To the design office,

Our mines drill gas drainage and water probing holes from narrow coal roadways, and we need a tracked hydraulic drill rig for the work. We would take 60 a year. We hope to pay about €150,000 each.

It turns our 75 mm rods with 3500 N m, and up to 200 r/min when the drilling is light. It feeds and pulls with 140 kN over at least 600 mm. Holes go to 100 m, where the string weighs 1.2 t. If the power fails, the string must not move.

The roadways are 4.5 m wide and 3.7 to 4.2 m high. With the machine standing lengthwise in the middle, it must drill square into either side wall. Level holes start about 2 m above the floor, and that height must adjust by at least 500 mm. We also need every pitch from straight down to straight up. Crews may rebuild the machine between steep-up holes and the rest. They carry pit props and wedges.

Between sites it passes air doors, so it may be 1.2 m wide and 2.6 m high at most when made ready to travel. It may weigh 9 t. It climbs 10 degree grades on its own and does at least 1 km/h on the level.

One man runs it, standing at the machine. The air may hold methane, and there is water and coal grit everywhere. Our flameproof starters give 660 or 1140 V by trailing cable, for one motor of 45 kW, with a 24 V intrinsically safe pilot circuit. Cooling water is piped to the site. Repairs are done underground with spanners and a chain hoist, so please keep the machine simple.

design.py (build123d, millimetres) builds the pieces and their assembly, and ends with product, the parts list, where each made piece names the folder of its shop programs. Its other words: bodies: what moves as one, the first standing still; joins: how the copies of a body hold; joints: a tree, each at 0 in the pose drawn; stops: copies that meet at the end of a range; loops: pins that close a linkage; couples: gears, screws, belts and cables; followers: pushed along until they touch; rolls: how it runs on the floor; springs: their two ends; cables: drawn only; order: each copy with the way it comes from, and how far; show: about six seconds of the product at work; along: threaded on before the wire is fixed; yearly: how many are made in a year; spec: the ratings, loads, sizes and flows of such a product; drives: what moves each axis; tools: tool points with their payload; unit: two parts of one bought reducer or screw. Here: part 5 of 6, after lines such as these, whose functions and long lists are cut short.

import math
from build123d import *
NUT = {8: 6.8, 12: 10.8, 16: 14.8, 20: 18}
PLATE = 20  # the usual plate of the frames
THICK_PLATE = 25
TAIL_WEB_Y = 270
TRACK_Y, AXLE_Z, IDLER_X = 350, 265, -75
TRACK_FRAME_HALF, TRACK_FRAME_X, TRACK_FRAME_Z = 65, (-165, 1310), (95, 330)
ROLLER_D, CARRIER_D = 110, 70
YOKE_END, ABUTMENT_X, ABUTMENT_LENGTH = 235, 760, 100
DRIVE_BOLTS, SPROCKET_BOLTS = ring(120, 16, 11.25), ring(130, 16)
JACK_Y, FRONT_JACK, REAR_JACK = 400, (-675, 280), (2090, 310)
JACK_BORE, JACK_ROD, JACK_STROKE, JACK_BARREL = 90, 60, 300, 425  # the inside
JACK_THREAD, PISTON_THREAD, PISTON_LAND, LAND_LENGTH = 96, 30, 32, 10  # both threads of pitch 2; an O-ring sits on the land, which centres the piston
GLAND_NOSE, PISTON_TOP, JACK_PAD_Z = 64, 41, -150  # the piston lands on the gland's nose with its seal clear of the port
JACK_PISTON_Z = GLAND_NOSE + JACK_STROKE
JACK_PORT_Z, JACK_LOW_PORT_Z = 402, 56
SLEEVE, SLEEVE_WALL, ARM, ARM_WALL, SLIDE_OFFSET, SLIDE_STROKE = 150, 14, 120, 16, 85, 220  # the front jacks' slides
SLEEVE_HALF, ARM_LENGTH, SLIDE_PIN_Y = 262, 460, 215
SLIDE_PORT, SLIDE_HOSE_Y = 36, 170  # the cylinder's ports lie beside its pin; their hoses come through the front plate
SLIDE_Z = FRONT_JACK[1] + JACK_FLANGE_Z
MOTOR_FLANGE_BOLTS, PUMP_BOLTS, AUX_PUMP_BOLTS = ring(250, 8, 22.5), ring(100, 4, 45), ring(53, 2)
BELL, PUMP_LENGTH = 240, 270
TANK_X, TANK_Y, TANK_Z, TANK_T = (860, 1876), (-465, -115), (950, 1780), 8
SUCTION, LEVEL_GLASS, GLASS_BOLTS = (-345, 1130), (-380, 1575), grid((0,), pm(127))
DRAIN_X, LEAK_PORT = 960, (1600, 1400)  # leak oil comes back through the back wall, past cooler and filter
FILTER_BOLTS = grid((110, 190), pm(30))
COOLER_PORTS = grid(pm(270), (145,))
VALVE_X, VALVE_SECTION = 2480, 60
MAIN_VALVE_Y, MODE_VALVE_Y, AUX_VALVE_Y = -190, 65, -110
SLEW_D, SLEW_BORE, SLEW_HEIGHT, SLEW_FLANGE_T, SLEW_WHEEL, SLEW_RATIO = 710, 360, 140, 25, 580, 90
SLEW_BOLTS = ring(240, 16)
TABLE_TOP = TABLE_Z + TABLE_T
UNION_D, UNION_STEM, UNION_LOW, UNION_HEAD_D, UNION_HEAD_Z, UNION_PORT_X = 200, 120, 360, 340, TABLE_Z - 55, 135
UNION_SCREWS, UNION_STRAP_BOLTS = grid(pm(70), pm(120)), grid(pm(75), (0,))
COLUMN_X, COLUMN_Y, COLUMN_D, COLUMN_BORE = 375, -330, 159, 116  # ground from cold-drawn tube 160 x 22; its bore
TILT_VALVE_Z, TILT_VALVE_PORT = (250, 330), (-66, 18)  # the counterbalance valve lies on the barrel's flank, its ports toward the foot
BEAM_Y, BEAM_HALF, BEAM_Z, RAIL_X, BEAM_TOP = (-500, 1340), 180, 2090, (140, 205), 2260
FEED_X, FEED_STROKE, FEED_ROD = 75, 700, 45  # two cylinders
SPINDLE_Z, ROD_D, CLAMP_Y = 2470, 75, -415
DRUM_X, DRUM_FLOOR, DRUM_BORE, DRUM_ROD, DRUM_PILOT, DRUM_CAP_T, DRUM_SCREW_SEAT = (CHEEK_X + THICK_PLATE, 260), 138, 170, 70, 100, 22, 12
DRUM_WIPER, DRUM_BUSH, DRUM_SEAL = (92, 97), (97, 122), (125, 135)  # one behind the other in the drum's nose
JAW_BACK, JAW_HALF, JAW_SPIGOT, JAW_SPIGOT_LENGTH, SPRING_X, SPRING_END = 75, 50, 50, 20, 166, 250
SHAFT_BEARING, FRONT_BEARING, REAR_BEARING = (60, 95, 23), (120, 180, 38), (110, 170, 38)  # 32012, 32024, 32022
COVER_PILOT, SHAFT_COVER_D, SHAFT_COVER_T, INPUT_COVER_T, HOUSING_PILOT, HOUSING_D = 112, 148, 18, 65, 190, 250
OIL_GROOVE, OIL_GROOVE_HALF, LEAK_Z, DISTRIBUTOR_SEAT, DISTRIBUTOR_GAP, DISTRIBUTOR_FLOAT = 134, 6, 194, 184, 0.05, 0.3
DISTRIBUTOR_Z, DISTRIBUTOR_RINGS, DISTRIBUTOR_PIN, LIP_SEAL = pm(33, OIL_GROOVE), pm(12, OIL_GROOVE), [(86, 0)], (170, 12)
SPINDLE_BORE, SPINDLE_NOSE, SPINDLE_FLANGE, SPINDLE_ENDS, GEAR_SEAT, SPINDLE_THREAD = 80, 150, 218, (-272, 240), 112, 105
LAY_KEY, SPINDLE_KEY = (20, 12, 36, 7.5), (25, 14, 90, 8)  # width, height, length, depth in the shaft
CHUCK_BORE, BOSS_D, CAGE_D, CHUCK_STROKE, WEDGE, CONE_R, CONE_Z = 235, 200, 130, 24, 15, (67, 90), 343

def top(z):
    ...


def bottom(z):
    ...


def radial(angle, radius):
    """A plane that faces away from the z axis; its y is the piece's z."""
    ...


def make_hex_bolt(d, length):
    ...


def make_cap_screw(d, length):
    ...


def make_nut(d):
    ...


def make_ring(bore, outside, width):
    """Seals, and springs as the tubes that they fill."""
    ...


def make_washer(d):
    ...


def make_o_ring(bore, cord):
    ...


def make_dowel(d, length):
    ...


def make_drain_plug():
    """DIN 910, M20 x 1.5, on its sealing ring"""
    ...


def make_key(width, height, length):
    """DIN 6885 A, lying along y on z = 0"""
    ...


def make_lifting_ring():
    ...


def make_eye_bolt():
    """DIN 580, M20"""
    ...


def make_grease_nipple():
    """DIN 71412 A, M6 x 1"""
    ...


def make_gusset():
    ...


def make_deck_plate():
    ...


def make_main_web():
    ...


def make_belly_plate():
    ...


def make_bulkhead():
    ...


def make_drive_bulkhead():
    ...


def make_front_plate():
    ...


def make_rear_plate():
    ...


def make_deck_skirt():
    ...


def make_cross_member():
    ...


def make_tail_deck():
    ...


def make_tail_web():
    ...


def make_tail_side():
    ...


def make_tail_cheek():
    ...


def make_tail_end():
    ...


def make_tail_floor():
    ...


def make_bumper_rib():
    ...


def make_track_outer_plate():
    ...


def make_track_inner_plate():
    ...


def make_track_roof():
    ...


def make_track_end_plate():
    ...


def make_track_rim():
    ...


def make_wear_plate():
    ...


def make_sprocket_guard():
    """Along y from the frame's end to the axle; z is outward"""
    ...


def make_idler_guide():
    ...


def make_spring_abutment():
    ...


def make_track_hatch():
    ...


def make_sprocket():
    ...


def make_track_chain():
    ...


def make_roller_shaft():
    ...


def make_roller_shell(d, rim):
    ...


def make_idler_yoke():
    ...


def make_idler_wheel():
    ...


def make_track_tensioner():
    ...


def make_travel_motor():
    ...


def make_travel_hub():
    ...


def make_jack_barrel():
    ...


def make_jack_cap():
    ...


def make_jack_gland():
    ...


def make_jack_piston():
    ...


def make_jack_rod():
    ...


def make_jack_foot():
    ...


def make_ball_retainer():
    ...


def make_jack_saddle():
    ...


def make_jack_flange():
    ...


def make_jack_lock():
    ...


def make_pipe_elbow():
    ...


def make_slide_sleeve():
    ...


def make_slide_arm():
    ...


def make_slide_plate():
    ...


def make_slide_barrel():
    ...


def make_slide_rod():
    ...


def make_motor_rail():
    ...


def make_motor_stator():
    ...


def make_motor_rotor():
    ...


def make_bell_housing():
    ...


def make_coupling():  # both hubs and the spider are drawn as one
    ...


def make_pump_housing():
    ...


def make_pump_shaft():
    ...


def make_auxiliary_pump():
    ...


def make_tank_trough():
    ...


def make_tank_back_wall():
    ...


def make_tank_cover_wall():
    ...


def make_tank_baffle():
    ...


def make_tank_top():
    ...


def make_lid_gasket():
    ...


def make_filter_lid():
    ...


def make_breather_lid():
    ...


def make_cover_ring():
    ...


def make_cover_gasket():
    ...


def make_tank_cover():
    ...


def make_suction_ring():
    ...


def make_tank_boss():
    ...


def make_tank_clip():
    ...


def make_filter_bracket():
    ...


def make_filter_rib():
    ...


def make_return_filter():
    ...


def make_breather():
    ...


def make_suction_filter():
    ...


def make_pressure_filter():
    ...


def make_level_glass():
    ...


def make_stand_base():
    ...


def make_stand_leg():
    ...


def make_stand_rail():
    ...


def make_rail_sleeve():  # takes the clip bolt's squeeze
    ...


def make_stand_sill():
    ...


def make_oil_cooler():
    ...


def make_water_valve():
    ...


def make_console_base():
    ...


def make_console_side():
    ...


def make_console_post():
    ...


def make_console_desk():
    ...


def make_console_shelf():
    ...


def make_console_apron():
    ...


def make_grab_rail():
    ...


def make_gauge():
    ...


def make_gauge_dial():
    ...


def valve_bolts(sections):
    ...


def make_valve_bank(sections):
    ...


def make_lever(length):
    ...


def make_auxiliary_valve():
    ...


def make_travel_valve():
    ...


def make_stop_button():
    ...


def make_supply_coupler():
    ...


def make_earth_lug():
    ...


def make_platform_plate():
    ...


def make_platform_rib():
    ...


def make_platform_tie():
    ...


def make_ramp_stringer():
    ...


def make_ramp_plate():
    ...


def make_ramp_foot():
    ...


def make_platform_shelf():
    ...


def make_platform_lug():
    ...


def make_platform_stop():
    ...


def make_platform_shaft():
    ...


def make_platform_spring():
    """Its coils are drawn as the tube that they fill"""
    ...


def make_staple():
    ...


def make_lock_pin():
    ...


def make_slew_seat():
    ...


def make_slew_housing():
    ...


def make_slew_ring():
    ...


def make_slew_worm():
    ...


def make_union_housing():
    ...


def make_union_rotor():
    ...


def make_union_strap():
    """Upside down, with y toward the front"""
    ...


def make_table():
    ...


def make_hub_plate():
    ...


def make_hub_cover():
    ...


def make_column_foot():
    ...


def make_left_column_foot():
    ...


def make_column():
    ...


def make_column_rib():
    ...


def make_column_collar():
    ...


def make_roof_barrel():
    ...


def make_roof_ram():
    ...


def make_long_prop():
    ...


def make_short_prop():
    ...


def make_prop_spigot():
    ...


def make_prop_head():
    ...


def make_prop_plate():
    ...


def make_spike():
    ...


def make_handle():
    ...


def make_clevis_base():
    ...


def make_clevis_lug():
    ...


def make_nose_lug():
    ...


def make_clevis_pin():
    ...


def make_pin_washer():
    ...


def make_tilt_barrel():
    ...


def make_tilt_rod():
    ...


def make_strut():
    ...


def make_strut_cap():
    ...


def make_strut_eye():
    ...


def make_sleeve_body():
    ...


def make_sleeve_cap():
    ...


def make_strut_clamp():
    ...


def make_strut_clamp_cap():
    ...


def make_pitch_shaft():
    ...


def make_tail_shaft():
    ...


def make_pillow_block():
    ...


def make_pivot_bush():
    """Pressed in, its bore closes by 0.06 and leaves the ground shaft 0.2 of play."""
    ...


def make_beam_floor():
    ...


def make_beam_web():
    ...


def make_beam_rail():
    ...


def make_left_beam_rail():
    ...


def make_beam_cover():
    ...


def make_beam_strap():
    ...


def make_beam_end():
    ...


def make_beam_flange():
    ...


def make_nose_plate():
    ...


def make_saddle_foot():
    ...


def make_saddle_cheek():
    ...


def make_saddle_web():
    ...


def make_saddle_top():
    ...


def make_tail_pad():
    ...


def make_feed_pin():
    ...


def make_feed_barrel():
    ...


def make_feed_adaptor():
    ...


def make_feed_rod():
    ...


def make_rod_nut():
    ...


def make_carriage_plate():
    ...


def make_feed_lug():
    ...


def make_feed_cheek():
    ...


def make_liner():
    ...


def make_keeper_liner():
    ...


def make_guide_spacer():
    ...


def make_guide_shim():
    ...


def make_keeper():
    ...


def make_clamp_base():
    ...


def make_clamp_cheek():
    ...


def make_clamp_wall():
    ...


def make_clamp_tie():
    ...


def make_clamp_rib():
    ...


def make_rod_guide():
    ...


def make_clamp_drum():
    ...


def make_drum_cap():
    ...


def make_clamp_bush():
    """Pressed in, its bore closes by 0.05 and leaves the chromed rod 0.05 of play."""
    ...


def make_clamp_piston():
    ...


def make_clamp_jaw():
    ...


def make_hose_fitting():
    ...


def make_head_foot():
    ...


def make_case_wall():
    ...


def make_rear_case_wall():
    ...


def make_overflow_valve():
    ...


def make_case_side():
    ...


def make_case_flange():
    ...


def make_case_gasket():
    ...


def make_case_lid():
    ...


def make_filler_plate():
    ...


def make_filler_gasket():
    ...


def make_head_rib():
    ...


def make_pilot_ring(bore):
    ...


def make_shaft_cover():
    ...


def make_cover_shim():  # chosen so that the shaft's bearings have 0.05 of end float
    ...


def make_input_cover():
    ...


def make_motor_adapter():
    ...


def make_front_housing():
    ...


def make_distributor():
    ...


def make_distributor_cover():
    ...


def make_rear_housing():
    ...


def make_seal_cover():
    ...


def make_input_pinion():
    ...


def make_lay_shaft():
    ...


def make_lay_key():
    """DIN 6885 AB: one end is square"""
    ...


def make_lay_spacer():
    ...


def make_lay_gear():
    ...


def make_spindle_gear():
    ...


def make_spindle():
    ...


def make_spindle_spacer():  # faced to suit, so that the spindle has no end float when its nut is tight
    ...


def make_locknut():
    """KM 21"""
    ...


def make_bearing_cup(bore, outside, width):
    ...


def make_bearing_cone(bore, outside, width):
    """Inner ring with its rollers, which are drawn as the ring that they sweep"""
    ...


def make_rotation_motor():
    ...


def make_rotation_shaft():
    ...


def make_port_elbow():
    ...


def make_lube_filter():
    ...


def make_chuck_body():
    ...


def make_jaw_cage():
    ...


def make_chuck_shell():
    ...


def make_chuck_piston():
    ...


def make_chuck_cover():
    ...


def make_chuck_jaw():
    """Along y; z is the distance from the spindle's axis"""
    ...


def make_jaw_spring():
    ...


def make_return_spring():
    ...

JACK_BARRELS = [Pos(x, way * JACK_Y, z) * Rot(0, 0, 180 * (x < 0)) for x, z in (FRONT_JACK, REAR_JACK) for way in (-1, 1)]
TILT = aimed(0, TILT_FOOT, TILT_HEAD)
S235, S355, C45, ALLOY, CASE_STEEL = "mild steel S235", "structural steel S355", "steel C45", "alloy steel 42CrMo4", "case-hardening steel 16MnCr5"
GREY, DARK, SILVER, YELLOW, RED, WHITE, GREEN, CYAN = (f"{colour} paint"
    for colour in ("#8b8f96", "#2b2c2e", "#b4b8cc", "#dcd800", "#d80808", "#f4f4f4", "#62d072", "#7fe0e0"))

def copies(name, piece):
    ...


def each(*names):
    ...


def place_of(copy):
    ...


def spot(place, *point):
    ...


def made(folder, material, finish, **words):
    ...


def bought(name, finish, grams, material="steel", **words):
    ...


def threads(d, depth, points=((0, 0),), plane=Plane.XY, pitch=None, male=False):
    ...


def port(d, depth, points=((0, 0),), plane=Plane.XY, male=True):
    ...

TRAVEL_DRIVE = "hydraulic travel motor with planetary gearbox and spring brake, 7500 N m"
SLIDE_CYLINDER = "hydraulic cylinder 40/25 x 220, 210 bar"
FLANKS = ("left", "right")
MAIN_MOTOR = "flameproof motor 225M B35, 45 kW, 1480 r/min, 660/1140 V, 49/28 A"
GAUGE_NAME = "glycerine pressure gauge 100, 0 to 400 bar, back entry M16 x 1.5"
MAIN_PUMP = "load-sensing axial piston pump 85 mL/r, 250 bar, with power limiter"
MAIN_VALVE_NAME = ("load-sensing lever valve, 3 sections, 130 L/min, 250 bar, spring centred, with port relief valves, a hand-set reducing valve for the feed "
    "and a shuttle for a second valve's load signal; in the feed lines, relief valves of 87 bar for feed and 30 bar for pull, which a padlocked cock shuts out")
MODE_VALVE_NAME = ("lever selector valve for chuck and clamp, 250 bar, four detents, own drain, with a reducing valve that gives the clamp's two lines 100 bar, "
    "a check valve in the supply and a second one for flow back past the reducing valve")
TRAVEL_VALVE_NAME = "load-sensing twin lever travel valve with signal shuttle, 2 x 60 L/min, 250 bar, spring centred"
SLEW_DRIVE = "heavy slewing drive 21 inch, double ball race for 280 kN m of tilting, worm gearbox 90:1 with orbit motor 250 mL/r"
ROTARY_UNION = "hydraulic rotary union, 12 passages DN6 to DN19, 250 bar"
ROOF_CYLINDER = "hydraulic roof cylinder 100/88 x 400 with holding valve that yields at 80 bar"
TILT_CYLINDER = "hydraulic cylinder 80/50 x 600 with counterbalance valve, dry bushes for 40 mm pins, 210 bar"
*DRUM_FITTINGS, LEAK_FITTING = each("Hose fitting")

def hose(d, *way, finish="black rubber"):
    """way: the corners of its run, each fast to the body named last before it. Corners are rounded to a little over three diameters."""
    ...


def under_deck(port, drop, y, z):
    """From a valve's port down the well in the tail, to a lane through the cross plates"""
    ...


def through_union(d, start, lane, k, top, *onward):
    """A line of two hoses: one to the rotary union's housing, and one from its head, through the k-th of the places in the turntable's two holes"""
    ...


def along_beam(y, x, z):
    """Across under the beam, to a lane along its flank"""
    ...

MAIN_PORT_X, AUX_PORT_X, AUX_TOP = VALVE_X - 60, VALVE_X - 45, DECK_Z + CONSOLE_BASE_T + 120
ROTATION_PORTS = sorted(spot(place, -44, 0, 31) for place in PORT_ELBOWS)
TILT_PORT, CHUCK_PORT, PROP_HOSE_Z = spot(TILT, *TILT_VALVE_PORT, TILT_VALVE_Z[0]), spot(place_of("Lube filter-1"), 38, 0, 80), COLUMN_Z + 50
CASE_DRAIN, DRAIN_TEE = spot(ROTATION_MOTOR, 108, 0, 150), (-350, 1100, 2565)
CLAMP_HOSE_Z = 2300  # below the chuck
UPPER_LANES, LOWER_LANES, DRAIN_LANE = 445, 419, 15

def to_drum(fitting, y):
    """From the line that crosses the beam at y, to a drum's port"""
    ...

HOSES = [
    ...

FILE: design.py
    *(hose(16, "chassis", (AUX_PORT_X, y, 680), (REAR_JACK[0] + 95, y, 680), (REAR_JACK[0] + 95, way * (JACK_Y - 30), 680)) for y, way in ((-280, -1), (160, 1))),
    *(hose(16, *under_deck((AUX_PORT_X, 0, 680), 2355, 100 + 10 * way, 480), (340, 100 + 10 * way, 480), (220, 124 + 10 * way, 480), (-280, 124 + 10 * way, 480),
        (-400, 30 * way, 520), (-562, 30 * way, 520), (-562, 30 * way, z), (-700, -60 * way, z), (FRONT_JACK[0] - 95, 20 * way, z),
        f"{flank} arm", (FRONT_JACK[0] - 95, way * 250, 650), (FRONT_JACK[0] - 95, way * (JACK_Y - 30), 650)) for flank, way, z in zip(FLANKS, (-1, 1), (635, 655))),
    *(hose(14, *under_deck((AUX_PORT_X, 0, 660), 2355, 130 * way, 425), (-330, 130 * way, 425), (-430, way * SLIDE_HOSE_Y, z), (-525, way * SLIDE_HOSE_Y, z),
        (-580, way * SLIDE_PIN_Y, z), (FRONT_JACK[0] + 22, way * SLIDE_PIN_Y, z)) for way in (-1, 1) for z in [SLIDE_Z + way * (SLIDE_OFFSET + SLIDE_PORT)]),
    *(hose(8, body, spot(place, 90, 0, JACK_PORT_Z - 75), spot(place, 90, 0, JACK_LOW_PORT_Z + 25), finish=GREY)
        for body, place in zip(("left arm", "right arm", "chassis", "chassis"), JACK_BARRELS)),
    # Roof props and tilt cylinder
    *through_union(14, (AUX_PORT_X, 0, 665), -105, 4, PROP_HOSE_Z, (130, -270, PROP_HOSE_Z), (200, COLUMN_Y, PROP_HOSE_Z), (COLUMN_X, COLUMN_Y, PROP_HOSE_Z),
        (COLUMN_X, COLUMN_Y, 1370)),
    hose(14, "table", *((x, y, PROP_HOSE_Z) for x, y in ((120, -190), (60, COLUMN_Y), (-COLUMN_X, COLUMN_Y))), (-COLUMN_X, COLUMN_Y, 1370)),
    # The tilt hose bows toward the cylinder's foot, with the slack for the barrel's swing from 3 to 106 degrees
    *through_union(16, (AUX_PORT_X, 0, 700), -20, 9, TABLE_TOP, (-125, -105, 950), "tilt barrel", spot(TILT, -88, -70, 130),
        spot(TILT, *TILT_VALVE_PORT, TILT_VALVE_Z[0] - 50), TILT_PORT),
    # Feed and return of the feed cylinders, each with a tee to the second cylinder
    *(line for n, (lane, k, z) in enumerate(((45, 2, 1245), (72, 1, 1210))) for far, near in [each("Feed adaptor")[n::2]]
        for (_, y, end), low in [(spot(place_of(near), 0, 0, 54), BEAM_Z - 110)] for line in (
        *through_union(20, (MAIN_PORT_X, MAIN_VALVE_Y, z), lane, k, 1150, "beam", (FEED_X + 60 * n + 10, y - 100, low - 200), (FEED_X, y, low - 30), (FEED_X, y, end)),
        hose(20, "beam", (FEED_X, y, low), (-FEED_X, y, low), (-FEED_X, y, end)))),
    # From the mode valve: one line opens the clamp, one adds to its springs, one closes the chuck
    *(line for n, (lane, k, x, y) in enumerate(((0, 10, -218, -150), (20, 8, -275, -120))) for near, far in [DRUM_FITTINGS[n::2]] for line in (
        *through_union(12, (MAIN_PORT_X, MODE_VALVE_Y + 16 * n - 16, 1230), lane, k, 1150, "beam", (x, y, 1950), (x, y, CLAMP_HOSE_Z), *to_drum(far, y)),
        hose(12, "beam", *to_drum(near, y)))),
    *through_union(12, (MAIN_PORT_X, MODE_VALVE_Y + 16, 1230), 40, 7, 1150, "beam", (-250, -70, 1950), (-250, -70, 2175), (-250, 330, 2175), (-275, 400, 2175),
        "carriage", (-275, *CHUCK_PORT[1:]), CHUCK_PORT),
    # Leak oil of the rotation motor, the gear case and the distributor goes straight to the tank, in a hose DN19 that loses under 0.1 bar
    *through_union(28, ["chassis", *((x, y, LEAK_PORT[1]) for x, y in ((LEAK_PORT[0], TANK_Y[1] + PLATE), (LEAK_PORT[0], 0), (1760, 0), (1900, -55), (2130, -55))),
        (2165, -140, 1130), (2245, -140, 1010), (2275, -140, 490), (2100, DRAIN_LANE, 490), (1990, DRAIN_LANE, UPPER_LANES)], DRAIN_LANE, 6, 1150,
        *along_beam(120, -230, 2130), (-230, 590, 2130), (-230, 680, 2085), (-350, 760, 2085),
        "carriage", (*DRAIN_TEE[:2], 2400), (*DRAIN_TEE[:2], CASE_DRAIN[2]), (DRAIN_TEE[0], *CASE_DRAIN[1:]), CASE_DRAIN),
    hose(14, "carriage", *(spot(place_of("Overflow valve-1"), 0, 0, z) for z in (45, 95)), (-300, 1215, 2600), (*DRAIN_TEE[:2], 2600)),
    hose(12, "carriage", *(spot(place_of(LEAK_FITTING), 0, 0, z) for z in (24, 70)), (-244, 900, SPINDLE_Z), (*DRAIN_TEE[:2], SPINDLE_Z)),
    # Rotation motor: the two working lines
    *(line for z, lane, k, y, x, turn_y, port in ((1210, -50, 3, 20, -300, 1370, ROTATION_PORTS[0]), (1245, -15, 0, 65, -265, 1390, ROTATION_PORTS[1]))
        for line in through_union(28, (MAIN_PORT_X, MAIN_VALVE_Y - VALVE_SECTION, z), lane, k, 1150, *along_beam(y, x, 2130), (x, 900, 2130),
            "carriage", (x, 1250, 2530), (x, turn_y, 2530), (*port[:2], 2530), port)),
]


if __name__ == "__main__":
    assembly = Compound(children=[
        *copies("Deck plate", make_deck_plate()),  # Deck plate
        *copies("Main web", make_main_web()),  # Main web
        *copies("Belly plate", make_belly_plate()),  # Belly plate
        *copies("Bulkhead", make_bulkhead()),  # Bulkhead
        *copies("Drive bulkhead", make_drive_bulkhead()),  # Drive bulkhead
        *copies("Front plate", make_front_plate()),  # Front plate
        *copies("Rear plate", make_rear_plate()),  # Rear plate
        *copies("Deck skirt", make_deck_skirt()),  # Deck skirt
        *copies("Cross member", make_cross_member()),  # Cross member
        *copies("Tail deck", make_tail_deck()),  # Tail deck
        *copies("Tail web", make_tail_web()),  # Tail web
        *copies("Tail side", make_tail_side()),  # Tail side
        *copies("Tail cheek", make_tail_cheek()),  # Tail cheek
        *copies("Tail end", make_tail_end()),  # Tail end
        *copies("Tail floor", make_tail_floor()),  # Tail floor
        *copies("Bumper rib", make_bumper_rib()),  # Bumper rib
        *copies("Slide sleeve", make_slide_sleeve()),  # Slide sleeve
        *copies("Lifting ring", make_lifting_ring()),  # Lifting ring
        *copies("Track outer plate", make_track_outer_plate()),  # Track outer plate
        *copies("Track inner plate", make_track_inner_plate()),  # Track inner plate
        *copies("Track roof", make_track_roof()),  # Track roof
        *copies("Track end plate", make_track_end_plate()),  # Track end plate
        *copies("Track rim", make_track_rim()),  # Track rim
        *copies("Idler guide", make_idler_guide()),  # Idler guide
        *copies("Spring abutment", make_spring_abutment()),  # Spring abutment
        *copies("Track hatch", make_track_hatch()),  # Track hatch
        *copies("Wear plate", make_wear_plate()),  # Wear plate
        *copies("Sprocket guard", make_sprocket_guard()),  # Sprocket guard
        *copies("Sprocket", make_sprocket()),  # Sprocket
        *copies("Track chain", make_track_chain()),  # Track chain
        *copies("Roller shaft", make_roller_shaft()),  # Roller shaft
        *copies("Roller shell", make_roller_shell(ROLLER_D, 20)),  # Roller shell
        *copies("Carrier shaft", make_roller_shaft()),  # Carrier shaft
        *copies("Carrier shell", make_roller_shell(CARRIER_D, 16)),  # Carrier shell
        *copies("Idler yoke", make_idler_yoke()),  # Idler yoke
        *copies("Idler wheel", make_idler_wheel()),  # Idler wheel
        *copies("Track tensioner", make_track_tensioner()),  # Track tensioner
        *copies("Travel motor", make_travel_motor()),  # Travel motor
        *copies("Travel hub", make_travel_hub()),  # Travel hub
        *copies("Track frame bolt", make_hex_bolt(16, 170)),  # Track frame bolt
        *copies("Hatch bolt", make_hex_bolt(8, 20)),  # Hatch bolt
        *copies("Wear plate bolt", make_hex_bolt(8, 25)),  # Wear plate bolt
        *copies("Guard bolt", make_hex_bolt(10, 25)),  # Guard bolt
        *copies("Travel motor screw", make_cap_screw(12, 40)),  # Travel motor screw
        *copies("Sprocket screw", make_cap_screw(12, 50)),  # Sprocket screw
        *copies("Jack barrel", make_jack_barrel()),  # Jack barrel
        *copies("Jack cap", make_jack_cap()),  # Jack cap
        *copies("Jack saddle", make_jack_saddle()),  # Jack saddle
        *copies("Jack flange", make_jack_flange()),  # Jack flange
        *copies("Jack gland", make_jack_gland()),  # Jack gland
        *copies("Jack piston", make_jack_piston()),  # Jack piston
        *copies("Jack rod", make_jack_rod()),  # Jack rod
        *copies("Jack foot", make_jack_foot()),  # Jack foot
        *copies("Ball retainer", make_ball_retainer()),  # Ball retainer
        *copies("Jack rod seal", make_ring(JACK_ROD - 1.6, JACK_ROD + 10, 9)),  # Jack rod seal
        *copies("Jack wiper", make_ring(JACK_ROD - 1, JACK_ROD + 8, 4.8)),  # Jack wiper
        *copies("Jack piston seal", make_ring(JACK_BORE - 15, JACK_BORE + 2, 9)),  # Jack piston seal
        *copies("Jack O-ring", make_o_ring(JACK_BORE - 6.25, 3.5)),  # Jack O-ring
        *copies("Jack lock", make_jack_lock()),  # Jack lock
        *copies("Pipe elbow", make_pipe_elbow()),  # Pipe elbow
        *copies("Piston O-ring", make_o_ring(PISTON_LAND - 0.75, 3.5)),  # Piston O-ring
        *copies("Foot screw", make_hex_bolt(8, 20)),  # Foot screw
        *copies("Jack bolt", make_hex_bolt(16, 40)),  # Jack bolt
        *copies("Slide arm", make_slide_arm()),  # Slide arm
        *copies("Slide plate", make_slide_plate()),  # Slide plate
        *copies("Slide barrel", make_slide_barrel()),  # Slide barrel
        *copies("Slide rod", make_slide_rod()),  # Slide rod
        *copies("Slide rod screw", make_cap_screw(16, 45)),  # Slide rod screw
        *copies("Slide bolt", make_hex_bolt(20, 180)),  # Slide bolt
        *copies("Slide nut", make_nut(20)),  # Slide nut
        *copies("Motor rail", make_motor_rail()),  # Motor rail
        *copies("Motor stator", make_motor_stator()),  # Motor stator
        *copies("Motor rotor", make_motor_rotor()),  # Motor rotor
        *copies("Bell housing", make_bell_housing()),  # Bell housing
        *copies("Coupling", make_coupling()),  # Coupling
        *copies("Pump housing", make_pump_housing()),  # Pump housing
        *copies("Pump shaft", make_pump_shaft()),  # Pump shaft
        *copies("Auxiliary pump", make_auxiliary_pump()),  # Auxiliary pump
        *copies("Motor bolt", make_hex_bolt(16, 55)),  # Motor bolt
        *copies("Bell bolt", make_hex_bolt(16, 70)),  # Bell bolt
        *copies("Bell nut", make_nut(16)),  # Bell nut
        *copies("Pump screw", make_hex_bolt(16, 45)),  # Pump screw
        *copies("Auxiliary pump screw", make_cap_screw(10, 35)),  # Auxiliary pump screw
        *copies("Stand base", make_stand_base()),  # Stand base
        *copies("Stand leg", make_stand_leg()),  # Stand leg
        *copies("Stand rail", make_stand_rail()),  # Stand rail
        *copies("Rail sleeve", make_rail_sleeve()),  # Rail sleeve
        *copies("Stand sill", make_stand_sill()),  # Stand sill
        *copies("Tank trough", make_tank_trough()),  # Tank trough
        *copies("Tank cover wall", make_tank_cover_wall()),  # Tank cover wall
        *copies("Tank back wall", make_tank_back_wall()),  # Tank back wall
        *copies("Tank baffle", make_tank_baffle()),  # Tank baffle
        *copies("Tank top", make_tank_top()),  # Tank top
        *copies("Cover ring", make_cover_ring()),  # Cover ring
        *copies("Suction ring", make_suction_ring()),  # Suction ring
        *copies("Tank boss", make_tank_boss()),  # Tank boss
        *copies("Tank clip", make_tank_clip()),  # Tank clip
        *copies("Filter bracket", make_filter_bracket()),  # Filter bracket
        *copies("Filter rib", make_filter_rib()),  # Filter rib
        *copies("Gusset", make_gusset()),  # Gusset
        *copies("Cover gasket", make_cover_gasket()),  # Cover gasket
        *copies("Tank cover", make_tank_cover()),  # Tank cover
        *copies("Lid gasket", make_lid_gasket()),  # Lid gasket
        *copies("Filter lid", make_filter_lid()),  # Filter lid
        *copies("Breather lid", make_breather_lid()),  # Breather lid
        *copies("Return filter", make_return_filter()),  # Return filter
        *copies("Breather", make_breather()),  # Breather
        *copies("Suction filter", make_suction_filter()),  # Suction filter
        *copies("Pressure filter", make_pressure_filter()),  # Pressure filter
        *copies("Level glass", make_level_glass()),  # Level glass
        *copies("Drain plug", make_drain_plug()),  # Drain plug
        *copies("Oil cooler", make_oil_cooler()),  # Oil cooler
        *copies("Water valve", make_water_valve()),  # Water valve
        *copies("Stand bolt", make_hex_bolt(16, 40)),  # Stand bolt
        *copies("Cooler bolt", make_hex_bolt(12, 25)),  # Cooler bolt
        *copies("Clip bolt", make_hex_bolt(12, 90)),  # Clip bolt
        *copies("Clip nut", make_nut(12)),  # Clip nut
        *copies("Cover bolt", make_hex_bolt(10, 30)),  # Cover bolt
        *copies("Lid bolt", make_hex_bolt(8, 25)),  # Lid bolt
        *copies("Return filter bolt", make_hex_bolt(10, 30)),  # Return filter bolt
        *copies("Suction filter screw", make_cap_screw(10, 25)),  # Suction filter screw
        *copies("Pressure filter bolt", make_hex_bolt(10, 30)),  # Pressure filter bolt
        *copies("Level glass nut", make_nut(12)),  # Level glass nut
        *copies("Console base", make_console_base()),  # Console base
        *copies("Console side", make_console_side()),  # Console side
        *copies("Console post", make_console_post()),  # Console post
        *copies("Console shelf", make_console_shelf()),  # Console shelf
        *copies("Console desk", make_console_desk()),  # Console desk
        *copies("Grab rail", make_grab_rail()),  # Grab rail
        *copies("Console apron", make_console_apron()),  # Console apron
        *copies("Staple", make_staple()),  # Staple
        *copies("Gauge", make_gauge()),  # Gauge
        *copies("Gauge dial", make_gauge_dial()),  # Gauge dial
        *copies("Gauge nut", make_nut(16)),  # Gauge nut
        *copies("Main valve", make_valve_bank(3)),  # Main valve
        *copies("Main lever", make_lever(270)),  # Main lever
        *copies("Mode valve", make_valve_bank(1)),  # Mode valve
        *copies("Mode lever", make_lever(210)),  # Mode lever
        *copies("Travel valve", make_travel_valve()),  # Travel valve
        *copies("Travel lever", make_lever(160)),  # Travel lever
        *copies("Auxiliary valve", make_auxiliary_valve()),  # Auxiliary valve
        *copies("Stop button", make_stop_button()),  # Stop button
        *copies("Stop button nut", make_ring(22, 30, 6)),  # Stop button nut
        *copies("Supply coupler", make_supply_coupler()),  # Supply coupler
        *copies("Earth lug", make_earth_lug()),  # Earth lug
        *copies("Earth bolt", make_hex_bolt(12, 25)),  # Earth bolt
        *copies("Console bolt", make_hex_bolt(16, 40)),  # Console bolt
        *copies("Apron bolt", make_hex_bolt(8, 16)),  # Apron bolt
        *copies("Valve bolt", make_hex_bolt(10, 30)),  # Valve bolt
        *copies("Auxiliary valve bolt", make_hex_bolt(10, 25)),  # Auxiliary valve bolt
        *copies("Travel valve screw", make_cap_screw(8, 30)),  # Travel valve screw
        *copies("Travel valve nut", make_nut(8)),  # Travel valve nut
        *copies("Coupler bolt", make_hex_bolt(12, 30)),  # Coupler bolt
        *copies("Platform lug", make_platform_lug()),  # Platform lug
        *copies("Platform stop", make_platform_stop()),  # Platform stop
        *copies("Platform shaft", make_platform_shaft()),  # Platform shaft
        *copies("Platform spring", make_platform_spring()),  # Platform spring
        *copies("Platform plate", make_platform_plate()),  # Platform plate
        *copies("Platform rib", make_platform_rib()),  # Platform rib
        *copies("Platform tie", make_platform_tie()),  # Platform tie
        *copies("Ramp stringer", make_ramp_stringer()),  # Ramp stringer
        *copies("Ramp plate", make_ramp_plate()),  # Ramp plate
        *copies("Ramp foot", make_ramp_foot()),  # Ramp foot
        *copies("Platform shelf", make_platform_shelf()),  # Platform shelf
        *copies("Lock pin", make_lock_pin()),  # Lock pin
        *copies("Platform washer", make_washer(20)),  # Platform washer
        *copies("Platform bolt", make_hex_bolt(20, 30)),  # Platform bolt
        *copies("Slew seat", make_slew_seat()),  # Slew seat
        *copies("Slew housing", make_slew_housing()),  # Slew housing
        *copies("Slew ring", make_slew_ring()),  # Slew ring
        *copies("Slew worm", make_slew_worm()),  # Slew worm
        *copies("Slew foot screw", make_cap_screw(20, 65)),  # Slew foot screw
        *copies("Union housing", make_union_housing()),  # Union housing

        *copies("Union rotor", make_union_rotor()),  # Union rotor
        *copies("Union screw", make_cap_screw(12, 80)),  # Union screw
        *copies("Union strap", make_union_strap()),  # Union strap
        *copies("Union strap bolt", make_hex_bolt(12, 25)),  # Union strap bolt
        *copies("Table", make_table()),  # Table
        *copies("Table screw", make_cap_screw(20, 90)),  # Table screw
        *copies("Hub plate", make_hub_plate()),  # Hub plate
        *copies("Hub cover", make_hub_cover()),  # Hub cover
        *copies("Hub cover bolt", make_hex_bolt(8, 16)),  # Hub cover bolt
        *copies("Column foot", make_column_foot()),  # Column foot
        *copies("Left column foot", make_left_column_foot()),  # Left column foot
        *copies("Column", make_column()),  # Column
        *copies("Column rib", make_column_rib()),  # Column rib
        *copies("Column collar", make_column_collar()),  # Column collar
        *copies("Column bolt", make_hex_bolt(24, 70)),  # Column bolt
        *copies("Roof barrel", make_roof_barrel()),  # Roof barrel
        *copies("Roof ram", make_roof_ram()),  # Roof ram
        *copies("Roof barrel bolt", make_cap_screw(10, 120)),  # Roof barrel bolt
        *copies("Prop spigot", make_prop_spigot()),  # Prop spigot
        *copies("Long prop", make_long_prop()),  # Long prop
        *copies("Short prop", make_short_prop()),  # Short prop
        *copies("Handle", make_handle()),  # Handle
        *copies("Prop head", make_prop_head()),  # Prop head
        *copies("Prop plate", make_prop_plate()),  # Prop plate
        *copies("Spike", make_spike()),  # Spike
        *copies("Prop plate screw", make_hex_bolt(8, 20)),  # Prop plate screw
        *copies("Prop bolt", make_hex_bolt(12, 110)),  # Prop bolt
        *copies("Prop nut", make_nut(12)),  # Prop nut
        *copies("Clevis base", make_clevis_base()),  # Clevis base
        *copies("Clevis lug", make_clevis_lug()),  # Clevis lug
        *copies("Clevis bolt", make_hex_bolt(20, 75)),  # Clevis bolt
        *copies("Beam clevis bolt", make_hex_bolt(20, 40)),  # Beam clevis bolt
        *copies("Clevis dowel", make_dowel(20.02, 70)),  # Clevis dowel
        *copies("Beam clevis dowel", make_dowel(20.02, 40)),  # Beam clevis dowel
        *copies("Clevis pin", make_clevis_pin()),  # Clevis pin
        *copies("Pin washer", make_pin_washer()),  # Pin washer
        *copies("Pin bolt", make_hex_bolt(16, 30)),  # Pin bolt
        *copies("Tilt barrel", make_tilt_barrel()),  # Tilt barrel
        *copies("Tilt rod", make_tilt_rod()),  # Tilt rod
        *copies("Strut eye", make_strut_eye()),  # Strut eye
        *copies("Strut cap", make_strut_cap()),  # Strut cap
        *copies("Strut", make_strut()),  # Strut
        *copies("Sleeve body", make_sleeve_body()),  # Sleeve body
        *copies("Sleeve cap", make_sleeve_cap()),  # Sleeve cap
        *copies("Sleeve bolt", make_hex_bolt(24, 100)),  # Sleeve bolt
        *copies("Strut clamp", make_strut_clamp()),  # Strut clamp
        *copies("Strut clamp cap", make_strut_clamp_cap()),  # Strut clamp cap
        *copies("Strut clamp screw", make_cap_screw(20, 80)),  # Strut clamp screw
        *copies("Pitch shaft", make_pitch_shaft()),  # Pitch shaft
        *copies("Tail shaft", make_tail_shaft()),  # Tail shaft
        *copies("Shaft screw", make_cap_screw(12, 40)),  # Shaft screw
        *copies("Pillow block", make_pillow_block()),  # Pillow block
        *copies("Pivot bush", make_pivot_bush()),  # Pivot bush
        *copies("Pillow screw", make_cap_screw(20, 75)),  # Pillow screw
        *copies("Tail pillow screw", make_cap_screw(20, 90)),  # Tail pillow screw
        *copies("Pillow dowel", make_dowel(20.02, 40)),  # Pillow dowel
        *copies("Tail pillow dowel", make_dowel(20.02, 70)),  # Tail pillow dowel
        *copies("Beam floor", make_beam_floor()),  # Beam floor
        *copies("Beam web", make_beam_web()),  # Beam web
        *copies("Beam rail", make_beam_rail()),  # Beam rail
        *copies("Left beam rail", make_left_beam_rail()),  # Left beam rail
        *copies("Beam cover", make_beam_cover()),  # Beam cover
        *copies("Beam strap", make_beam_strap()),  # Beam strap
        *copies("Beam end", make_beam_end()),  # Beam end
        *copies("Beam flange", make_beam_flange()),  # Beam flange
        *copies("Nose plate", make_nose_plate()),  # Nose plate
        *copies("Nose lug", make_nose_lug()),  # Nose lug
        *copies("Nose bolt", make_hex_bolt(20, 50)),  # Nose bolt
        *copies("Saddle foot", make_saddle_foot()),  # Saddle foot
        *copies("Saddle cheek", make_saddle_cheek()),  # Saddle cheek
        *copies("Saddle web", make_saddle_web()),  # Saddle web
        *copies("Saddle top", make_saddle_top()),  # Saddle top
        *copies("Saddle bolt", make_hex_bolt(20, 45)),  # Saddle bolt
        *copies("Saddle dowel", make_dowel(20.02, 40)),  # Saddle dowel
        *copies("Tail pad", make_tail_pad()),  # Tail pad
        *copies("Feed barrel", make_feed_barrel()),  # Feed barrel
        *copies("Feed rod", make_feed_rod()),  # Feed rod
        *copies("Feed adaptor", make_feed_adaptor()),  # Feed adaptor
        *copies("Feed pin", make_feed_pin()),  # Feed pin
        *copies("Rod nut", make_rod_nut()),  # Rod nut
        *copies("Carriage plate", make_carriage_plate()),  # Carriage plate
        *copies("Feed lug", make_feed_lug()),  # Feed lug
        *copies("Feed cheek", make_feed_cheek()),  # Feed cheek
        *copies("Head dowel", make_dowel(20.02, 40)),  # Head dowel
        *copies("Liner", make_liner()),  # Liner
        *copies("Guide spacer", make_guide_spacer()),  # Guide spacer
        *copies("Guide shim", make_guide_shim()),  # Guide shim
        *copies("Keeper liner", make_keeper_liner()),  # Keeper liner
        *copies("Keeper", make_keeper()),  # Keeper
        *copies("Keeper bolt", make_hex_bolt(16, 80)),  # Keeper bolt
        *copies("Way nipple", make_grease_nipple()),  # Way nipple
        *copies("Eye bolt", make_eye_bolt()),  # Eye bolt
        *copies("Clamp base", make_clamp_base()),  # Clamp base
        *copies("Clamp cheek", make_clamp_cheek()),  # Clamp cheek
        *copies("Clamp wall", make_clamp_wall()),  # Clamp wall
        *copies("Clamp tie", make_clamp_tie()),  # Clamp tie
        *copies("Clamp rib", make_clamp_rib()),  # Clamp rib
        *copies("Clamp bolt", make_hex_bolt(16, 45)),  # Clamp bolt
        *copies("Rod guide", make_rod_guide()),  # Rod guide
        *copies("Rod guide screw", make_cap_screw(10, 30)),  # Rod guide screw
        *copies("Clamp drum", make_clamp_drum()),  # Clamp drum
        *copies("Drum cap", make_drum_cap()),  # Drum cap
        *copies("Drum O-ring", make_pilot_ring(DRUM_BORE)),  # Drum O-ring
        *copies("Drum screw", make_cap_screw(12, 180)),  # Drum screw
        *copies("Clamp piston", make_clamp_piston()),  # Clamp piston
        *copies("Clamp jaw", make_clamp_jaw()),  # Clamp jaw
        *copies("Jaw screw", make_cap_screw(10, 40)),  # Jaw screw
        *copies("Disc springs", make_ring(82, 160, SPRING_END - SPRING_X)),  # Disc springs
        *copies("Clamp rod seal", make_ring(DRUM_ROD - 1.6, DRUM_ROD + 10, 9)),  # Clamp rod seal
        *copies("Clamp bush", make_clamp_bush()),  # Clamp bush
        *copies("Clamp wiper", make_ring(DRUM_ROD - 1.6, DRUM_ROD + 10, DRUM_WIPER[1] - DRUM_WIPER[0])),  # Clamp wiper
        *copies("Clamp piston seal", make_ring(DRUM_BORE - 15, DRUM_BORE + 2, 9)),  # Clamp piston seal
        *copies("Hose fitting", make_hose_fitting()),  # Hose fitting
        *copies("Head foot", make_head_foot()),  # Head foot
        *copies("Case wall", make_case_wall()),  # Case wall
        *copies("Rear case wall", make_rear_case_wall()),  # Rear case wall
        *copies("Case side", make_case_side()),  # Case side
        *copies("Case flange", make_case_flange()),  # Case flange
        *copies("Head rib", make_head_rib()),  # Head rib
        *copies("Case lid", make_case_lid()),  # Case lid
        *copies("Case gasket", make_case_gasket()),  # Case gasket
        *copies("Filler gasket", make_filler_gasket()),  # Filler gasket
        *copies("Filler plate", make_filler_plate()),  # Filler plate
        *copies("Case lid bolt", make_hex_bolt(10, 30)),  # Case lid bolt
        *copies("Filler bolt", make_hex_bolt(8, 25)),  # Filler bolt
        *copies("Head bolt", make_hex_bolt(20, 40)),  # Head bolt
        *copies("Shaft cover", make_shaft_cover()),  # Shaft cover
        *copies("Input cover", make_input_cover()),  # Input cover
        *copies("Motor adapter", make_motor_adapter()),  # Motor adapter
        *copies("Cover shim", make_cover_shim()),  # Cover shim
        *copies("Cover O-ring", make_pilot_ring(COVER_PILOT)),  # Cover O-ring
        *copies("Housing O-ring", make_pilot_ring(HOUSING_PILOT)),  # Housing O-ring
        *copies("Distributor O-ring", make_pilot_ring(DISTRIBUTOR_SEAT)),  # Distributor O-ring
        *copies("Seal cover O-ring", make_pilot_ring(REAR_BEARING[1])),  # Seal cover O-ring
        *copies("Copper ring", make_ring(10.2, 13.9, 1)),  # Copper ring
        *copies("Shaft cover screw", make_cap_screw(10, 35)),  # Shaft cover screw
        *copies("Adapter screw", make_cap_screw(10, 50)),  # Adapter screw
        *copies("Input cover screw", make_cap_screw(10, 80)),  # Input cover screw
        *copies("Front housing", make_front_housing()),  # Front housing
        *copies("Housing screw", make_cap_screw(16, 180)),  # Housing screw
        *copies("Distributor", make_distributor()),  # Distributor
        *copies("Distributor cover", make_distributor_cover()),  # Distributor cover
        *copies("Distributor pin", make_dowel(5.01, 12)),  # Distributor pin
        *copies("Distributor seal", make_o_ring(DISTRIBUTOR_SEAT - 6.25, 3.5)),  # Distributor seal
        *copies("Distributor screw", make_cap_screw(12, 40)),  # Distributor screw
        *copies("Rotary seal", make_ring(SPINDLE_NOSE - 0.5, *LIP_SEAL)),  # Rotary seal
        *copies("Rear housing", make_rear_housing()),  # Rear housing
        *copies("Seal cover", make_seal_cover()),  # Seal cover
        *copies("Spindle seal", make_ring(99.5, 120, 12)),  # Spindle seal
        *copies("Rear housing screw", make_cap_screw(16, 110)),  # Rear housing screw
        *copies("Lube filter", make_lube_filter()),  # Lube filter
        *copies("Overflow valve", make_overflow_valve()),  # Overflow valve
        *copies("Input pinion", make_input_pinion()),  # Input pinion
        *copies("Lay shaft", make_lay_shaft()),  # Lay shaft
        *copies("Lay gear", make_lay_gear()),  # Lay gear
        *copies("Spindle gear", make_spindle_gear()),  # Spindle gear
        *copies("Spindle", make_spindle()),  # Spindle
        *copies("Spindle spacer", make_spindle_spacer()),  # Spindle spacer
        *copies("Lay key", make_lay_key()),  # Lay key
        *copies("Lay spacer", make_lay_spacer()),  # Lay spacer
        *copies("Spindle key", make_key(*SPINDLE_KEY[:3])),  # Spindle key
        *copies("Locknut", make_locknut()),  # Locknut
        *copies("Shaft bearing cup", make_bearing_cup(*SHAFT_BEARING)),  # Shaft bearing cup
        *copies("Shaft bearing cone", make_bearing_cone(*SHAFT_BEARING)),  # Shaft bearing cone
        *copies("Front bearing cup", make_bearing_cup(*FRONT_BEARING)),  # Front bearing cup
        *copies("Front bearing cone", make_bearing_cone(*FRONT_BEARING)),  # Front bearing cone
        *copies("Rear bearing cup", make_bearing_cup(*REAR_BEARING)),  # Rear bearing cup
        *copies("Rear bearing cone", make_bearing_cone(*REAR_BEARING)),  # Rear bearing cone
        *copies("Rotation motor", make_rotation_motor()),  # Rotation motor
        *copies("Rotation shaft", make_rotation_shaft()),  # Rotation shaft
        *copies("Rotation motor screw", make_cap_screw(16, 45)),  # Rotation motor screw
        *copies("Port elbow", make_port_elbow()),  # Port elbow
        *copies("Port screw", make_cap_screw(12, 80)),  # Port screw
        *copies("Chuck body", make_chuck_body()),  # Chuck body
        *copies("Cage dowel", make_dowel(16.02, 40)),  # Cage dowel
        *copies("Jaw cage", make_jaw_cage()),  # Jaw cage
        *copies("Chuck shell", make_chuck_shell()),  # Chuck shell
        *copies("Chuck piston", make_chuck_piston()),  # Chuck piston
        *copies("Chuck cover", make_chuck_cover()),  # Chuck cover
        *copies("Chuck jaw", make_chuck_jaw()),  # Chuck jaw
        *copies("Jaw spring", make_jaw_spring()),  # Jaw spring
        *copies("Return spring", make_return_spring()),  # Return spring
        *copies("Chuck O-ring", make_o_ring(CHUCK_BORE - 6.25, 3.5)),  # Chuck O-ring
        *copies("Boss seal", make_ring(BOSS_D - 2, BOSS_D + 15, 9)),  # Boss seal
        *copies("Chuck piston seal", make_ring(CHUCK_BORE - 15, CHUCK_BORE + 2, 9)),  # Chuck piston seal
        *copies("Oil way O-ring", make_o_ring(13, 2)),  # Oil way O-ring
        *copies("Chuck screw", make_cap_screw(12, 80)),  # Chuck screw
        *copies("Shell screw", make_cap_screw(12, 50)),  # Shell screw
        *copies("Chuck cover screw", make_cap_screw(12, 55)),  # Chuck cover screw
        *copies("Chuck nipple", make_grease_nipple()),  # Chuck nipple
    ])

product = {
    "name": "Crawler hydraulic drill rig for mine roadways, 3500 N m",
    "yearly": 60,
    "pieces": {
        "Deck plate": made("deck_plate", S355, GREY),
        "Main web": made("main_web", S355, GREY),
        "Belly plate": made("belly_plate", S355, GREY),
        "Bulkhead": made("bulkhead", S355, GREY),
        "Drive bulkhead": made("drive_bulkhead", S355, GREY),
        "Front plate": made("front_plate", S355, GREY),
        "Rear plate": made("rear_plate", S355, GREY),
        "Deck skirt": made("deck_skirt", S355, GREY),
        "Cross member": made("cross_member", S355, GREY),
        "Tail deck": made("tail_deck", S355, GREY),
        "Tail web": made("tail_web", S355, GREY),
        "Tail side": made("tail_side", S355, GREY),
        "Tail cheek": made("tail_cheek", S355, GREY),
        "Tail end": made("tail_end", S355, GREY),
        "Tail floor": made("tail_floor", S355, GREY),
        "Bumper rib": made("bumper_rib", S355, GREY),
        "Slide sleeve": made("slide_sleeve", S355, GREY),
        "Lifting ring": bought("weld-on lifting ring, 3 t", GREY, 700),
        "Track outer plate": made("track_outer_plate", S355, GREY),
        "Track inner plate": made("track_inner_plate", S355, GREY),
        "Track roof": made("track_roof", S355, GREY),
        "Track end plate": made("track_end_plate", S355, GREY),
        "Track rim": made("track_rim", S355, GREY),
        "Idler guide": made("idler_guide", S355, GREY),
        "Spring abutment": made("spring_abutment", S355, GREY),
        "Track hatch": made("track_hatch", S355, GREY),
        "Wear plate": made("wear_plate", S355, GREY),
        "Sprocket guard": made("sprocket_guard", S235, GREY),
        "Sprocket": made("sprocket", "wear steel 450 HB", DARK),
        "Track chain": bought("track chain, 34 links of 135 pitch with 230 mm triple grouser shoes", DARK, 245000),
        "Roller shaft": bought("track roller 110, sealed for life", GREY, 1200),
        "Roller shell": bought("track roller 110, sealed for life", DARK, 8000),
        "Carrier shaft": bought("carrier roller 70, sealed for life", GREY, 1200),
        "Carrier shell": bought("carrier roller 70, sealed for life", GREY, 2600),
        "Idler yoke": bought("track idler 333 with yoke", GREY, 8500, threads=threads(20, 32, plane=radial(0, YOKE_END))),
        "Idler wheel": bought("track idler 333 with yoke", "#55585c paint", 42000),
        "Track tensioner": bought("recoil spring with grease tensioner, 45 kN", DARK, 22000,
            threads=threads(20, 30, male=True) + threads(20, 30, plane=bottom(ABUTMENT_X - IDLER_X - YOKE_END), male=True)),
        "Travel motor": bought(TRAVEL_DRIVE, GREY, 52000, threads=threads(12, 23, DRIVE_BOLTS, bottom(-TRACK_FRAME_HALF))),
        "Travel hub": bought(TRAVEL_DRIVE, GREY, 36000, threads=threads(12, 28, SPROCKET_BOLTS, top(-THICK_PLATE / 2))),
        "Track frame bolt": {"bought": "ISO4017 M16x170", "finish": "blackened steel"},
        "Hatch bolt": {"bought": "ISO4017 M8x20", "finish": "blackened steel"},
        "Wear plate bolt": {"bought": "ISO4017 M8x25", "finish": "blackened steel"},
        "Guard bolt": {"bought": "ISO4017 M10x25", "finish": "blackened steel"},
        "Travel motor screw": {"bought": "ISO4762 M12x40", "finish": "blackened steel"},
        "Sprocket screw": {"bought": "ISO4762 M12x50", "finish": "blackened steel"},
        "Jack barrel": made("jack_barrel", S355, GREY, threads=threads(JACK_THREAD, 24, plane=bottom(0), pitch=2)),
        "Jack cap": made("jack_cap", S355, GREY),
        "Jack saddle": made("jack_saddle", S355, GREY),
        "Jack flange": made("jack_flange", S355, GREY),
        "Jack gland": made("jack_gland", "ductile iron", GREY, threads=threads(JACK_THREAD, 19, plane=top(23), pitch=2, male=True)),
        "Jack piston": made("jack_piston", "ductile iron", "cast iron", threads=threads(PISTON_THREAD, 38 - LAND_LENGTH, plane=top(40), pitch=2)),
        "Jack rod": made("jack_rod", "hardened shaft steel", "chrome",
            threads=threads(PISTON_THREAD, PISTON_TOP - LAND_LENGTH - 4.5, plane=top(JACK_PISTON_Z + PISTON_TOP), pitch=2, male=True)),
        "Jack foot": made("jack_foot", "ductile iron", GREY),
        "Ball retainer": made("ball_retainer", S355, GREY),
        "Jack rod seal": bought("rod seal 60 x 70 x 9", "#2860b0 plastic", 12, "TPU"),
        "Jack wiper": bought("wiper 60 x 68 x 5", "#2860b0 plastic", 5, "TPU"),
        "Jack piston seal": bought("piston seal 90 x 75 x 9", "#2860b0 plastic", 20, "TPU"),
        "Jack O-ring": bought("O-ring 84 x 3.5", "black rubber", 3, "rubber NBR"),
        "Jack lock": bought("double pilot-operated check valve with taper stud M16 x 1.5, 315 bar", GREY, 1800, threads=port(16, 16)),
        "Pipe elbow": bought("elbow for 8 mm pipe with taper stud M10 x 1, 315 bar", "zinc steel", 60, threads=port(10, 8)),
        "Piston O-ring": bought("O-ring 31.3 x 3.5, 90 Shore", "black rubber", 1, "rubber NBR"),
        "Foot screw": {"bought": "ISO4017 M8x20", "finish": "blackened steel"},
        "Jack bolt": {"bought": "ISO4017 M16x40", "finish": "blackened steel"},
        "Slide arm": made("slide_arm", S355, GREY),
        "Slide plate": made("slide_plate", S355, GREY),
        "Slide barrel": bought(SLIDE_CYLINDER, GREY, 3900),
        "Slide rod": bought(SLIDE_CYLINDER, "chrome", 1700, threads=threads(16, 30, plane=top(TAIL_WEB_Y + SLIDE_PIN_Y))),
        "Slide rod screw": {"bought": "ISO4762 M16x45", "finish": "blackened steel"},
        "Slide bolt": {"bought": "ISO4017 M20x180", "finish": "blackened steel"},
        "Slide nut": {"bought": "ISO4032 M20", "finish": "blackened steel"},
        "Motor rail": made("motor_rail", S355, YELLOW),
        "Motor stator": bought(MAIN_MOTOR, GREY, 345000, "cast iron"),
        "Motor rotor": bought(MAIN_MOTOR, "steel", 115000),
        "Bell housing": bought("bell housing 550 / 160 x 240", GREY, 48000, "cast iron", threads=threads(16, 28, PUMP_BOLTS, top(BELL))),
        "Coupling": bought("claw coupling 60 / 40, 625 N m", "blackened steel", 11000),
        "Pump housing": bought(MAIN_PUMP, GREY, 50000, "cast iron", threads=threads(10, 22, AUX_PUMP_BOLTS, top(PUMP_LENGTH))),
        "Pump shaft": bought(MAIN_PUMP, "steel", 10000),
        "Auxiliary pump": bought("gear pump 10 mL/r, 210 bar, on the through drive", GREY, 5500, "cast iron"),
        "Motor bolt": {"bought": "ISO4017 M16x55", "finish": "blackened steel"},
        "Bell bolt": {"bought": "ISO4017 M16x70", "finish": "blackened steel"},
        "Bell nut": {"bought": "ISO4032 M16", "finish": "blackened steel"},
        "Pump screw": {"bought": "ISO4017 M16x45", "finish": "blackened steel"},
        "Auxiliary pump screw": {"bought": "ISO4762 M10x35", "finish": "blackened steel"},
        "Stand base": made("stand_base", S235, YELLOW),
        "Stand leg": made("stand_leg", S235, YELLOW),
        "Stand rail": made("stand_rail", S235, YELLOW),
        "Rail sleeve": made("rail_sleeve", S235, YELLOW),
        "Stand sill": made("stand_sill", S235, YELLOW),
        "Tank trough": made("tank_trough", S235, YELLOW),
        "Tank cover wall": made("tank_cover_wall", S235, YELLOW),
        "Tank back wall": made("tank_back_wall", S235, YELLOW),
        "Tank baffle": made("tank_baffle", S235, YELLOW),
        "Tank top": made("tank_top", S235, YELLOW),
        "Cover ring": made("cover_ring", S235, YELLOW),
        "Suction ring": made("suction_ring", S235, YELLOW),
        "Tank boss": made("tank_boss", S235, YELLOW),
        "Tank clip": made("tank_clip", S235, YELLOW),
        "Filter bracket": made("filter_bracket", S235, GREY),
        "Filter rib": made("filter_rib", S235, GREY),
        "Gusset": made("gusset", S235, GREY),
        "Cover gasket": made("cover_gasket", "rubber NBR", "black rubber"),
        "Tank cover": made("tank_cover", S235, YELLOW),
        "Lid gasket": made("lid_gasket", "rubber NBR", "black rubber"),
        "Filter lid": made("filter_lid", S235, YELLOW),
        "Breather lid": made("breather_lid", S235, YELLOW),
        "Return filter": bought("tank-top return filter with filling cap and flange seal, 250 L/min, 20 micron", GREY, 9000, "aluminium"),
        "Breather": bought("breather filter M20 x 1.5", "#6a6e72 paint", 1200, threads=port(20, 10)),
        "Suction filter": bought("self-sealing suction filter with flange seal, 250 L/min", "#55585c paint", 6500, "aluminium"),
        "Pressure filter": bought("pressure filter, 160 L/min, 320 bar", GREY, 26000, "cast iron", threads=threads(10, 24, FILTER_BOLTS)),
        "Level glass": bought("oil level glass with thermometer and face seals, 254 between its bolts", "aluminium", 400, "aluminium",
            threads=threads(12, 22, GLASS_BOLTS, male=True)),
        "Drain plug": bought("magnetic drain plug DIN 910 M20 x 1.5 with sealing ring", "zinc steel", 65, threads=port(20, 12.5)),
        "Oil cooler": bought("water-cooled plate oil cooler, 20 kW", YELLOW, 62000, threads=port(20, 20, COOLER_PORTS, radial(270, 95), male=False)),
        "Water valve": bought("ball valve DN15 for the cooling water, M20 x 1.5", "#3f9fb0 paint", 900, threads=port(20, 16)),
        "Stand bolt": {"bought": "ISO4017 M16x40", "finish": "blackened steel"},
        "Cooler bolt": {"bought": "ISO4017 M12x25", "finish": "blackened steel"},
        "Clip bolt": {"bought": "ISO4017 M12x90", "finish": "blackened steel"},
        "Clip nut": {"bought": "ISO4032 M12", "finish": "blackened steel"},
        "Cover bolt": {"bought": "ISO4017 M10x30", "finish": "blackened steel"},
        "Lid bolt": {"bought": "ISO4017 M8x25", "finish": "blackened steel"},
        "Return filter bolt": {"bought": "ISO4017 M10x30", "finish": "blackened steel"},
        "Suction filter screw": {"bought": "ISO4762 M10x25", "finish": "blackened steel"},
        "Pressure filter bolt": {"bought": "ISO4017 M10x30", "finish": "blackened steel"},
        "Level glass nut": {"bought": "ISO4032 M12", "finish": "blackened steel"},
        "Console base": made("console_base", S235, YELLOW),
        "Console side": made("console_side", S235, YELLOW),
        "Console post": made("console_post", S235, YELLOW),
        "Console shelf": made("console_shelf", S235, YELLOW),
        "Console desk": made("console_desk", S235, YELLOW),
        "Grab rail": made("grab_rail", S235, "#3a3a10 paint"),
        "Console apron": made("console_apron", S235, YELLOW),
        "Staple": made("staple", S235, YELLOW),
        "Gauge": bought(GAUGE_NAME, "black paint", 650, threads=port(16, 34)),
        "Gauge dial": bought(GAUGE_NAME, "white paint", 50),
        "Gauge nut": bought("bulkhead nut M16 x 1.5", "blackened steel", 33, threads=port(16, NUT[16], plane=bottom(0), male=False)),
        "Main valve": bought(MAIN_VALVE_NAME, "#2f7f88 paint", 28000, "cast iron", threads=threads(10, 22, valve_bolts(3), bottom(0))),
        "Main lever": bought(MAIN_VALVE_NAME, CYAN, 300),
        "Mode valve": bought(MODE_VALVE_NAME, "#7a1c14 paint", 10000, "cast iron", threads=threads(10, 22, valve_bolts(1), bottom(0))),
        "Mode lever": bought(MODE_VALVE_NAME, "#c8b060 paint", 250),
        "Travel valve": bought(TRAVEL_VALVE_NAME, "#4a4a20 paint", 5000, "cast iron"),
        "Travel lever": bought(TRAVEL_VALVE_NAME, "#c8b060 paint", 200),
        "Auxiliary valve": bought("lever valve, 8 sections, 40 L/min, 250 bar, with relief valve and an isolator for drilling", "#1c2a80 paint", 38000, "cast iron"),
        "Stop button": bought("emergency stop button 22 mm, 2 NC for 24 V 1 A", "red plastic", 90, "plastic", threads=threads(22, 25, pitch=1, male=True)),
        "Stop button nut": bought("ring nut M22 x 1", "black plastic", 5, "plastic", threads=threads(22, 6, plane=top(6), pitch=1)),
        "Supply coupler": bought("flameproof supply socket for the trailing cable, 1140 V 100 A, with pilot and earth contacts", GREY, 9000, "cast iron"),
        "Earth lug": bought("cable lug 16 mm2 for M12, on bare metal", "tin", 15, "copper"),
        "Earth bolt": {"bought": "ISO4017 M12x25", "finish": "blackened steel"},
        "Console bolt": {"bought": "ISO4017 M16x40", "finish": "blackened steel"},
        "Apron bolt": {"bought": "ISO4017 M8x16", "finish": "blackened steel"},
        "Valve bolt": {"bought": "ISO4017 M10x30", "finish": "blackened steel"},
        "Auxiliary valve bolt": {"bought": "ISO4017 M10x25", "finish": "blackened steel"},
        "Travel valve screw": {"bought": "ISO4762 M8x30", "finish": "blackened steel"},
        "Travel valve nut": {"bought": "ISO4032 M8", "finish": "blackened steel"},
        "Coupler bolt": {"bought": "ISO4017 M12x30", "finish": "blackened steel"},
        "Platform lug": made("platform_lug", S355, GREY),
        "Platform stop": made("platform_stop", S355, GREY),
        "Platform shaft": made("platform_shaft", C45, "zinc steel"),
        "Platform spring": made("platform_spring", "spring steel", "zinc steel"),
        "Platform plate": made("platform_plate", S235, GREY),
        "Platform rib": made("platform_rib", S355, GREY),
        "Platform tie": made("platform_tie", S235, GREY),
        "Ramp stringer": made("ramp_stringer", S235, GREY),
        "Ramp plate": made("ramp_plate", S235, GREY),
        "Ramp foot": made("ramp_foot", S235, "#55585c paint"),
        "Platform shelf": made("platform_shelf", S235, GREY),
        "Lock pin": bought("locking pin 12 x 105 with knob", "zinc steel", 150),
        "Platform washer": {"bought": "ISO7089 M20", "finish": "blackened steel"},
        "Platform bolt": {"bought": "ISO4017 M20x30", "finish": "blackened steel"},
        "Slew seat": made("slew_seat", S355, GREY),
        "Slew housing": bought(SLEW_DRIVE, GREY, 112000, "cast iron"),
        "Slew ring": bought(SLEW_DRIVE, GREY, 88000, threads=threads(20, 45, SLEW_BOLTS, top(SLEW_HEIGHT))),
        "Slew worm": bought(SLEW_DRIVE, "steel", 13000),
        "Slew foot screw": {"bought": "ISO4762 M20x65", "finish": "blackened steel"},
        "Union housing": bought(ROTARY_UNION, GREY, 52000, "cast iron", threads=threads(12, 24, UNION_STRAP_BOLTS, bottom(UNION_LOW))),
        "Union rotor": bought(ROTARY_UNION, "zinc steel", 56000),
        "Union screw": {"bought": "ISO4762 M12x80", "finish": "blackened steel"},
        "Union strap": made("union_strap", S355, GREY),
        "Union strap bolt": {"bought": "ISO4017 M12x25", "finish": "blackened steel"},
        "Table": made("table", ALLOY, YELLOW),  # quenched and tempered plate
        "Table screw": {"bought": "ISO4762 M20x90", "finish": "blackened steel"},
        "Hub plate": made("hub_plate", S355, GREEN),
        "Hub cover": made("hub_cover", S235, YELLOW),
        "Hub cover bolt": {"bought": "ISO4017 M8x16", "finish": "blackened steel"},
        "Column foot": made("column_foot", S355, RED),
        "Left column foot": made("left_column_foot", S355, RED),
        "Column": made("column", ALLOY, RED),
        "Column rib": made("column_rib", S355, RED),
        "Column collar": made("column_collar", S355, "#7a8272 paint"),
        "Column bolt": {"bought": "ISO4017 M24x70", "finish": "blackened steel"},
        "Roof barrel": bought(ROOF_CYLINDER, GREEN, 19000),
        "Roof ram": bought(ROOF_CYLINDER, "chrome", 24000),
        "Roof barrel bolt": {"bought": "ISO4762 M10x120", "finish": "blackened steel"},
        "Prop spigot": made("prop_spigot", S355, SILVER),
        "Long prop": made("long_prop", S355, SILVER),
        "Short prop": made("short_prop", S355, SILVER),
        "Handle": made("handle", S235, "#d8dae4 paint"),
        "Prop head": made("prop_head", S355, GREY),
        "Prop plate": made("prop_plate", "ductile iron", GREY),
        "Spike": bought("hardened point stud M12", "blackened steel", 60, threads=threads(12, 14, male=True)),
        "Prop plate screw": {"bought": "ISO4017 M8x20", "finish": "blackened steel"},
        "Prop bolt": {"bought": "ISO4017 M12x110", "finish": "blackened steel"},
        "Prop nut": {"bought": "ISO4032 M12", "finish": "blackened steel"},
        "Clevis base": made("clevis_base", S355, YELLOW),
        "Clevis lug": made("clevis_lug", S355, YELLOW),
        "Clevis bolt": {"bought": "ISO4017 M20x75", "finish": "blackened steel"},
        "Beam clevis bolt": {"bought": "ISO4017 M20x40", "finish": "blackened steel"},
        "Clevis dowel": bought("hardened dowel pin ISO 8734 20 m6 x 70", "ground steel", 170),
        "Beam clevis dowel": bought("hardened dowel pin ISO 8734 20 m6 x 40", "ground steel", 97),
        "Clevis pin": made("clevis_pin", ALLOY, "zinc steel"),
        "Pin washer": made("pin_washer", S235, "zinc steel"),
        "Pin bolt": {"bought": "ISO4017 M16x30", "finish": "blackened steel"},
        "Tilt barrel": bought(TILT_CYLINDER, RED, 23000),
        "Tilt rod": bought(TILT_CYLINDER, "chrome", 15000),
        "Strut eye": made("strut_eye", S355, RED),
        "Strut cap": made("strut_cap", S355, RED),
        "Strut": made("strut", S355, WHITE),
        "Sleeve body": made("sleeve_body", ALLOY, YELLOW),
        "Sleeve cap": made("sleeve_cap", ALLOY, YELLOW),
        "Sleeve bolt": {"bought": "ISO4017 M24x100", "finish": "blackened steel"},
        "Strut clamp": made("strut_clamp", S355, YELLOW),
        "Strut clamp cap": made("strut_clamp_cap", S355, YELLOW),
        "Strut clamp screw": {"bought": "ISO4762 M20x80", "finish": "blackened steel"},
        "Pitch shaft": made("pitch_shaft", ALLOY, YELLOW),
        "Tail shaft": made("tail_shaft", ALLOY, YELLOW),
        "Shaft screw": {"bought": "ISO4762 M12x40", "finish": "blackened steel"},
        "Pillow block": made("pillow_block", S355, YELLOW),
        "Pivot bush": bought("flanged bronze bush with graphite plugs 110 x 125 x 85", "bronze", 2000, "phosphor bronze"),
